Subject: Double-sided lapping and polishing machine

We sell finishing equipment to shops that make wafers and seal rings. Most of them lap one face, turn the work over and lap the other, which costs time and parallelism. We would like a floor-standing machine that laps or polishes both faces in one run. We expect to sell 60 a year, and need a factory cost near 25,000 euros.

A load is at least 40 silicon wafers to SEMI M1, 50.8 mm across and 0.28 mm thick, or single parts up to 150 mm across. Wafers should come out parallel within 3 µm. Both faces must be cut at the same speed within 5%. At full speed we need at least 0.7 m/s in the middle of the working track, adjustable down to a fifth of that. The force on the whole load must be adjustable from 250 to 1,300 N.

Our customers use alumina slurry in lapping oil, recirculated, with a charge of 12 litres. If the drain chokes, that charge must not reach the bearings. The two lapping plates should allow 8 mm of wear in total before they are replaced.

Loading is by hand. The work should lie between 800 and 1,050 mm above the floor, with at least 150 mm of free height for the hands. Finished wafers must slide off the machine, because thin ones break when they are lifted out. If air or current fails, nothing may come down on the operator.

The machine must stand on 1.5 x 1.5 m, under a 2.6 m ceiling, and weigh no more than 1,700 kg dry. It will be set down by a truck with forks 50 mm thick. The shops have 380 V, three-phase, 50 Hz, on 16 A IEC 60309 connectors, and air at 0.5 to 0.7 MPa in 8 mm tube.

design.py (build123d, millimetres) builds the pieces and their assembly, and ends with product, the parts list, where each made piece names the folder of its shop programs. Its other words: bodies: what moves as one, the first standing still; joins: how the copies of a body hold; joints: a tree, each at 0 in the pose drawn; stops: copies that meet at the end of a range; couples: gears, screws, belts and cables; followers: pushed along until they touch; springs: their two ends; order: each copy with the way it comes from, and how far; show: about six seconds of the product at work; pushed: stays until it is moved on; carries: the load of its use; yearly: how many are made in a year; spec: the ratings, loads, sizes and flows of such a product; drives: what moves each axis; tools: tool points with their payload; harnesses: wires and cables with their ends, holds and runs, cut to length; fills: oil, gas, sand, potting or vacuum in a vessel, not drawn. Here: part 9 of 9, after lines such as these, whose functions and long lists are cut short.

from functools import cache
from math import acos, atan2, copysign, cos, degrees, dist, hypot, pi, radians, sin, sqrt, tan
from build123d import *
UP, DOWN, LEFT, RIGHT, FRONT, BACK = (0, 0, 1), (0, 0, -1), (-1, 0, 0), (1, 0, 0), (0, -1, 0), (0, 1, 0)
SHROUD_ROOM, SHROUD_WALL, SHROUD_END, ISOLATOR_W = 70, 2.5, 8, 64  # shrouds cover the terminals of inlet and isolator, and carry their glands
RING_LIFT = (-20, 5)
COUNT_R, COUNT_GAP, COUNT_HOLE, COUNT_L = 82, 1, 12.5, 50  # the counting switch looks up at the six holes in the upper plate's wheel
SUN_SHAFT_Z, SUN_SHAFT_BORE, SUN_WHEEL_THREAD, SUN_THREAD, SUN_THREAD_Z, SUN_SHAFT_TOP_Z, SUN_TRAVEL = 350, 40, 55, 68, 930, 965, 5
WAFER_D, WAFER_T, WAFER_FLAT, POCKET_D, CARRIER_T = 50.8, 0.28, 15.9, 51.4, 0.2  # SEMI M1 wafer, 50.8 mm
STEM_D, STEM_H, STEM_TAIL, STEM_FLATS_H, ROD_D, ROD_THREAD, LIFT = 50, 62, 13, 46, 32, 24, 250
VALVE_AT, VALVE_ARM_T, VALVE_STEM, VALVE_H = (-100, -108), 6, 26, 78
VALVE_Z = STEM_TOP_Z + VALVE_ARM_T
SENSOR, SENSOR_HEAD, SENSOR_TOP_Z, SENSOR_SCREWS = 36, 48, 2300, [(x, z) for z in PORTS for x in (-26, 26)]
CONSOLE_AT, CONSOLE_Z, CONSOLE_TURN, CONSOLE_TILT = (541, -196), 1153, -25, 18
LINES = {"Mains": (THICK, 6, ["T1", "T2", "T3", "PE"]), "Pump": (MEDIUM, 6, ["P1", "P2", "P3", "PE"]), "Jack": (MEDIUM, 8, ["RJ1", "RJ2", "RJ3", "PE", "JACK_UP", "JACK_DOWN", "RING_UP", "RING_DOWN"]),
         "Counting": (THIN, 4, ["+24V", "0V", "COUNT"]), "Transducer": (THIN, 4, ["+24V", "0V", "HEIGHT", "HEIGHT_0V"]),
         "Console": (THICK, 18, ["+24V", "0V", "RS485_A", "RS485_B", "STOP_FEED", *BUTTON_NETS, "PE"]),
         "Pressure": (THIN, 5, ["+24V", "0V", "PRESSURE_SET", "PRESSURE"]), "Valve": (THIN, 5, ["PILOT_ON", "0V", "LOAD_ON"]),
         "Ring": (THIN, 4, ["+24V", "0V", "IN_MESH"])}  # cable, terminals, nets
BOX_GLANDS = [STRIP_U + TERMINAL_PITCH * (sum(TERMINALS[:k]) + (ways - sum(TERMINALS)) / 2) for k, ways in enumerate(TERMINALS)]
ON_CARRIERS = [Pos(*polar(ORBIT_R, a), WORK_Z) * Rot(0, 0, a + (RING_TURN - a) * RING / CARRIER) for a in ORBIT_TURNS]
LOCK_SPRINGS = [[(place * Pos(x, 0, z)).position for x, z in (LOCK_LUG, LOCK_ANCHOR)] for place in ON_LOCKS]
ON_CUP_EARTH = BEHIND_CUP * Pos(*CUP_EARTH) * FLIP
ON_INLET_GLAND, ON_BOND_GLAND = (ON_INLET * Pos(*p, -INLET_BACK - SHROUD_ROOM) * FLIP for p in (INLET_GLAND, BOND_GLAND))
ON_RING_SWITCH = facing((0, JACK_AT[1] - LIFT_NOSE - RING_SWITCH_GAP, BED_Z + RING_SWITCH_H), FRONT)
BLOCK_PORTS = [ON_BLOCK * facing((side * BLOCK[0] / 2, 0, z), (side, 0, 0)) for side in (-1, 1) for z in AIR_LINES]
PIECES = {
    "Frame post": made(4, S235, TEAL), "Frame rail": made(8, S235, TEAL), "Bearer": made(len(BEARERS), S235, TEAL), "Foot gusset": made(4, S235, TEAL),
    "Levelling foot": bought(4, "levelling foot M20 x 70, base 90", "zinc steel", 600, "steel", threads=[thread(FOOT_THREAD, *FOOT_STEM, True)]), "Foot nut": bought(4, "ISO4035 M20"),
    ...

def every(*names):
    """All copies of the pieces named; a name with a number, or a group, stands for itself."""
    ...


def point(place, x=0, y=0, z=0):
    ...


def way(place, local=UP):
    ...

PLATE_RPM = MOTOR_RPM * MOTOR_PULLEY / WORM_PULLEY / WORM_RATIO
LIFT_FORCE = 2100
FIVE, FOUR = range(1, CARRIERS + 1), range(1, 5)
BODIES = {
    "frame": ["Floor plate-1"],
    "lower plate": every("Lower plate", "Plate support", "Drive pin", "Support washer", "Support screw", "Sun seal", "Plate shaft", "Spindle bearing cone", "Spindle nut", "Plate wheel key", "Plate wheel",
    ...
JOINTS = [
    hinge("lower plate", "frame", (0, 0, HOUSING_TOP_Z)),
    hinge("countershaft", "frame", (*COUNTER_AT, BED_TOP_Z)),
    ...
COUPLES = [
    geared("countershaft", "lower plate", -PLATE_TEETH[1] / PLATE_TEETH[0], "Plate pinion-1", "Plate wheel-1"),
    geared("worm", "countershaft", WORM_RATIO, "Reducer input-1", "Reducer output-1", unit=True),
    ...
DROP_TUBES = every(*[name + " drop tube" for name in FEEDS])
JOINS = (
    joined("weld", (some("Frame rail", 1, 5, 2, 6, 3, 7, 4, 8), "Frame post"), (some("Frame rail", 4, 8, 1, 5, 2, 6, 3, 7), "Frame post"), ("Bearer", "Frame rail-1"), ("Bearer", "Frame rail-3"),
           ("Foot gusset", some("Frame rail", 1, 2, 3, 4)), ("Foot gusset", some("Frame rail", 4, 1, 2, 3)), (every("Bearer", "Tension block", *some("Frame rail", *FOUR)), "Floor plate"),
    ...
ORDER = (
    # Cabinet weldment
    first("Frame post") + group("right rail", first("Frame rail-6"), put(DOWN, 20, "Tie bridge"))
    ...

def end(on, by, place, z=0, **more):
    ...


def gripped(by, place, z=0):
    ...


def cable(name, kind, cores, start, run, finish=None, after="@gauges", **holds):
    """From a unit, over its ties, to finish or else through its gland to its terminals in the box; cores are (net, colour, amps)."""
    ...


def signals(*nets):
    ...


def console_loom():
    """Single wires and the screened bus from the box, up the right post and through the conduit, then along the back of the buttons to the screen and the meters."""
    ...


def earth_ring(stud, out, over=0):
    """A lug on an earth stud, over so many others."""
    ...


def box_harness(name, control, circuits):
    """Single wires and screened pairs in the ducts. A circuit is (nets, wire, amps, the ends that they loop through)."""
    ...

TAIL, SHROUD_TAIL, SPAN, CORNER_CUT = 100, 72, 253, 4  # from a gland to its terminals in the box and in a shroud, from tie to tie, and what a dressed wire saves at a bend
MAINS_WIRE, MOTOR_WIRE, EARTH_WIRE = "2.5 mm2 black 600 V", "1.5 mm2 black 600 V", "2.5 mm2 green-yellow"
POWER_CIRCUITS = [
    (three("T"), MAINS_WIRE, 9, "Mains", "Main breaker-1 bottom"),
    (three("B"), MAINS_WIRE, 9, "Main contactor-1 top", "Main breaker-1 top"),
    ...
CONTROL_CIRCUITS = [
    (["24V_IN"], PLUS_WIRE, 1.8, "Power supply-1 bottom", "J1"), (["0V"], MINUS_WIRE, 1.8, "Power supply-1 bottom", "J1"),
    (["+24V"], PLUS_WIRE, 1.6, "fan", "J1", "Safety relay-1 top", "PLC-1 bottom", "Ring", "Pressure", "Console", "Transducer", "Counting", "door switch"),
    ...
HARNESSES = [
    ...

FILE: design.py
    cable("Ring", "3x0.25 cable", signals(*LINES["Ring"][2]), end("Ring switch-1", "lead", ON_RING_SWITCH, COUNT_L),
          [270, [35, -372, 585], [90, -310, 550], "tie 1", 315, [270, -170, 545], "tie 2", 230, [370, 65, 590], "tie 3", 140, [395, BOX_GLANDS[-1], 758], "gland", TAIL]),
    console_loom(),
    box_harness("Power wiring", False, POWER_CIRCUITS),
    box_harness("Control wiring", True, CONTROL_CIRCUITS),
    {"name": "Door earth", "ends": {"box": earth_ring(1, DOWN, 1), "door": earth_ring(2, DOWN)},
     "runs": [["box", 310, [560, 300, 345], [580, 255, 390], "door"]], "wires": [["PE", "box.1", "door.1", EARTH_WIRE + " flex"]]},
    {"name": "Inlet earth", "after": "Fan-1", "ends": {"inlet": end("Mains inlet-1", "ferrule", ON_BOND_GLAND, -SHROUD_ROOM), "cabinet": earth_ring(4, BACK)},
     "holds": {"gland": {**gripped("Bond gland-1", ON_BOND_GLAND, 7), "after": "@inlet shroud"}},
     "runs": [["inlet", 75, "gland", 195, [480, 440, 750], [550, 455, 748], "cabinet"]], "wires": [["PE", "inlet.1", "cabinet.1", "4 mm2 green-yellow"]]},
    {"name": "Cup earth", "after": "Fan-1", "ends": {"cup": {**end("Isolator cup-1", "ring M4", ON_CUP_EARTH), "out": list(LEFT), "row": way(ON_CUP_EARTH)}, "cabinet": earth_ring(5, RIGHT)},
     "runs": [["cup", 125, "cabinet"]], "wires": [["PE", "cup.1", "cabinet.1", EARTH_WIRE + " flex"]]},
]

product = {
    "name": "Double-sided lapping and polishing machine",
    "yearly": 60,
    "pieces": {name: words if "bought" in words else {"folder": name.lower().replace(" ", "_").replace("-", "_"), **words} for name, (count, words) in PIECES.items()},
    "bodies": BODIES,
    "joins": JOINS,
    "joints": JOINTS,
    "couples": COUPLES,
    "followers": [{"joint": "upper plate", "between": ["Lock roller-1", "Drum-1"], "pushed": True}],
    "springs": [{"copy": copy, "from": ["upper plate", list(post)], "to": [f"lock {k}", list(lug)]} for k, copy, (lug, post) in zip(FOUR, every("Lock spring"), LOCK_SPRINGS)],
    "stops": [{"joint": joint, "at": at, "between": list(between)} for joint, at, *between in (
        ("head lift", 0, "Upper plate-1", "Wafer-1"), ("head lift", LIFT, "Piston rod-1", "Cylinder-1"),
        ("ring lift", RING_LIFT[0], "Lift arm-1", "Guide pin-1"), ("ring lift", RING_LIFT[1], "Lift arm-1", "Stud washer-2"),
        ("sun height", -SUN_TRAVEL, "Sun nut-1", "Sun shaft-1"), ("sun height", SUN_TRAVEL, "Sun nut-1", "Stop ring-1"),
        ("console", 0, "Swivel stop pin-1", "Console arm-1"), ("console", -CONSOLE_TURN, "Swivel stop pin-1", "Console arm-1"),
        *[(f"lock {k}", 0, f"Lock arm-{k}", f"Lock bracket-{k}") for k in FOUR])],
    "drives": [
        # 19.9 N m x 1.2 x 20 at 75%; the four shafts share it
        {"joint": "lower plate", "by": ["Motor-1", "Motor shaft-1"], "rated": 355, "peak": 530, "speed": 6 * PLATE_RPM, "brake": False},
        # 4220 mm2 under the piston at 0.5 and 0.7 MPa; the blocking valve at the cylinder's port holds it, also if air or current fails
        {"joint": "head lift", "by": ["Cylinder-1", "Piston rod-1"], "rated": LIFT_FORCE, "peak": 2950, "speed": 60, "brake": True},
        # 60 W at 20% through a worm and a screw that locks itself; the ring's 1300 N, pushed 255 off the column, take 2300 N on the greased bushes
        {"joint": "ring lift", "by": ["Jack-1", "Jack ram-1"], "rated": 5000, "peak": 6000, "speed": 2, "brake": True}],
    "tools": [{"on": "Lower plate-1", "at": point(ON_CARRIERS[0]), "payload_kg": 20}],
    "carries": [{"on": ["Lower plate-1"], "newtons": 1500}],
    "fills": [{"in": "Tank shell-1", "of": "mineral oil", "litres": 12}],
    "harnesses": HARNESSES,
    "order": ORDER,
    "show": [{"move": {"head lift": LIFT}, "seconds": 1.2}, {"move": {"ring lift": RING_LIFT[0]}, "seconds": 0.5}, {"move": {"ring lift": 0}, "seconds": 0.5},
             {"move": {"head lift": 0}, "seconds": 1.2}, {"move": {"lower plate": 1080}, "seconds": 3, "steady": True}],
    "spec": {"size": [1320, 1250, SENSOR_TOP_Z], "grams": 1450000,
             "volts": 380, "watts": 3500, "rpm": PLATE_RPM, "wafer": WAFER_D, "bar": 7, "range_c": [20, 35],
             "work": [{"drive": "head lift", "by": "fluid", "out": "head lift", "travel": LIFT, "rated": LIFT_FORCE}],
             "wetted": every("Lower plate", "Upper plate", "Carrier", "Sun gear", "Ring gear", "Plate support", "Ring bowl", "Backing", "Trough", "Slurry valve", "Spout hose", *DROP_TUBES,
                             "Basin floor", "Basin wall", "Basin inner wall", "Splash guard", "Drip skirt", "Clean-out stub", "Clean-out cap",
                             "Coupling plug", "Coupling socket", "Drain stub", "Drain hose", "Strainer", "Tank shell", "Tank end", "Pump"),
             "flows": [{"of": "oil", "bar": 0.5, "in": [*VALVE_AT, VALVE_Z + VALVE_H - 2], "out": [*VALVE_AT, VALVE_Z - 150], "open": {"slurry valve": 0}, "shut": {"slurry valve": -90}, "bore": 5},
                       *[{"of": "air", "bar": 7, "in": point(inlet, z=14), "out": point(outlet, z=14), "bore": 4} for inlet, outlet in zip(BLOCK_PORTS, BLOCK_PORTS[2:])]],
             "meets": ["alumina slurry in lapping oil"],
             "mates": [[f"Carrier-{k}", "wafer pocket 50.8", point(place), list(UP)] for k, place in zip(FIVE, ON_CARRIERS)]},
}
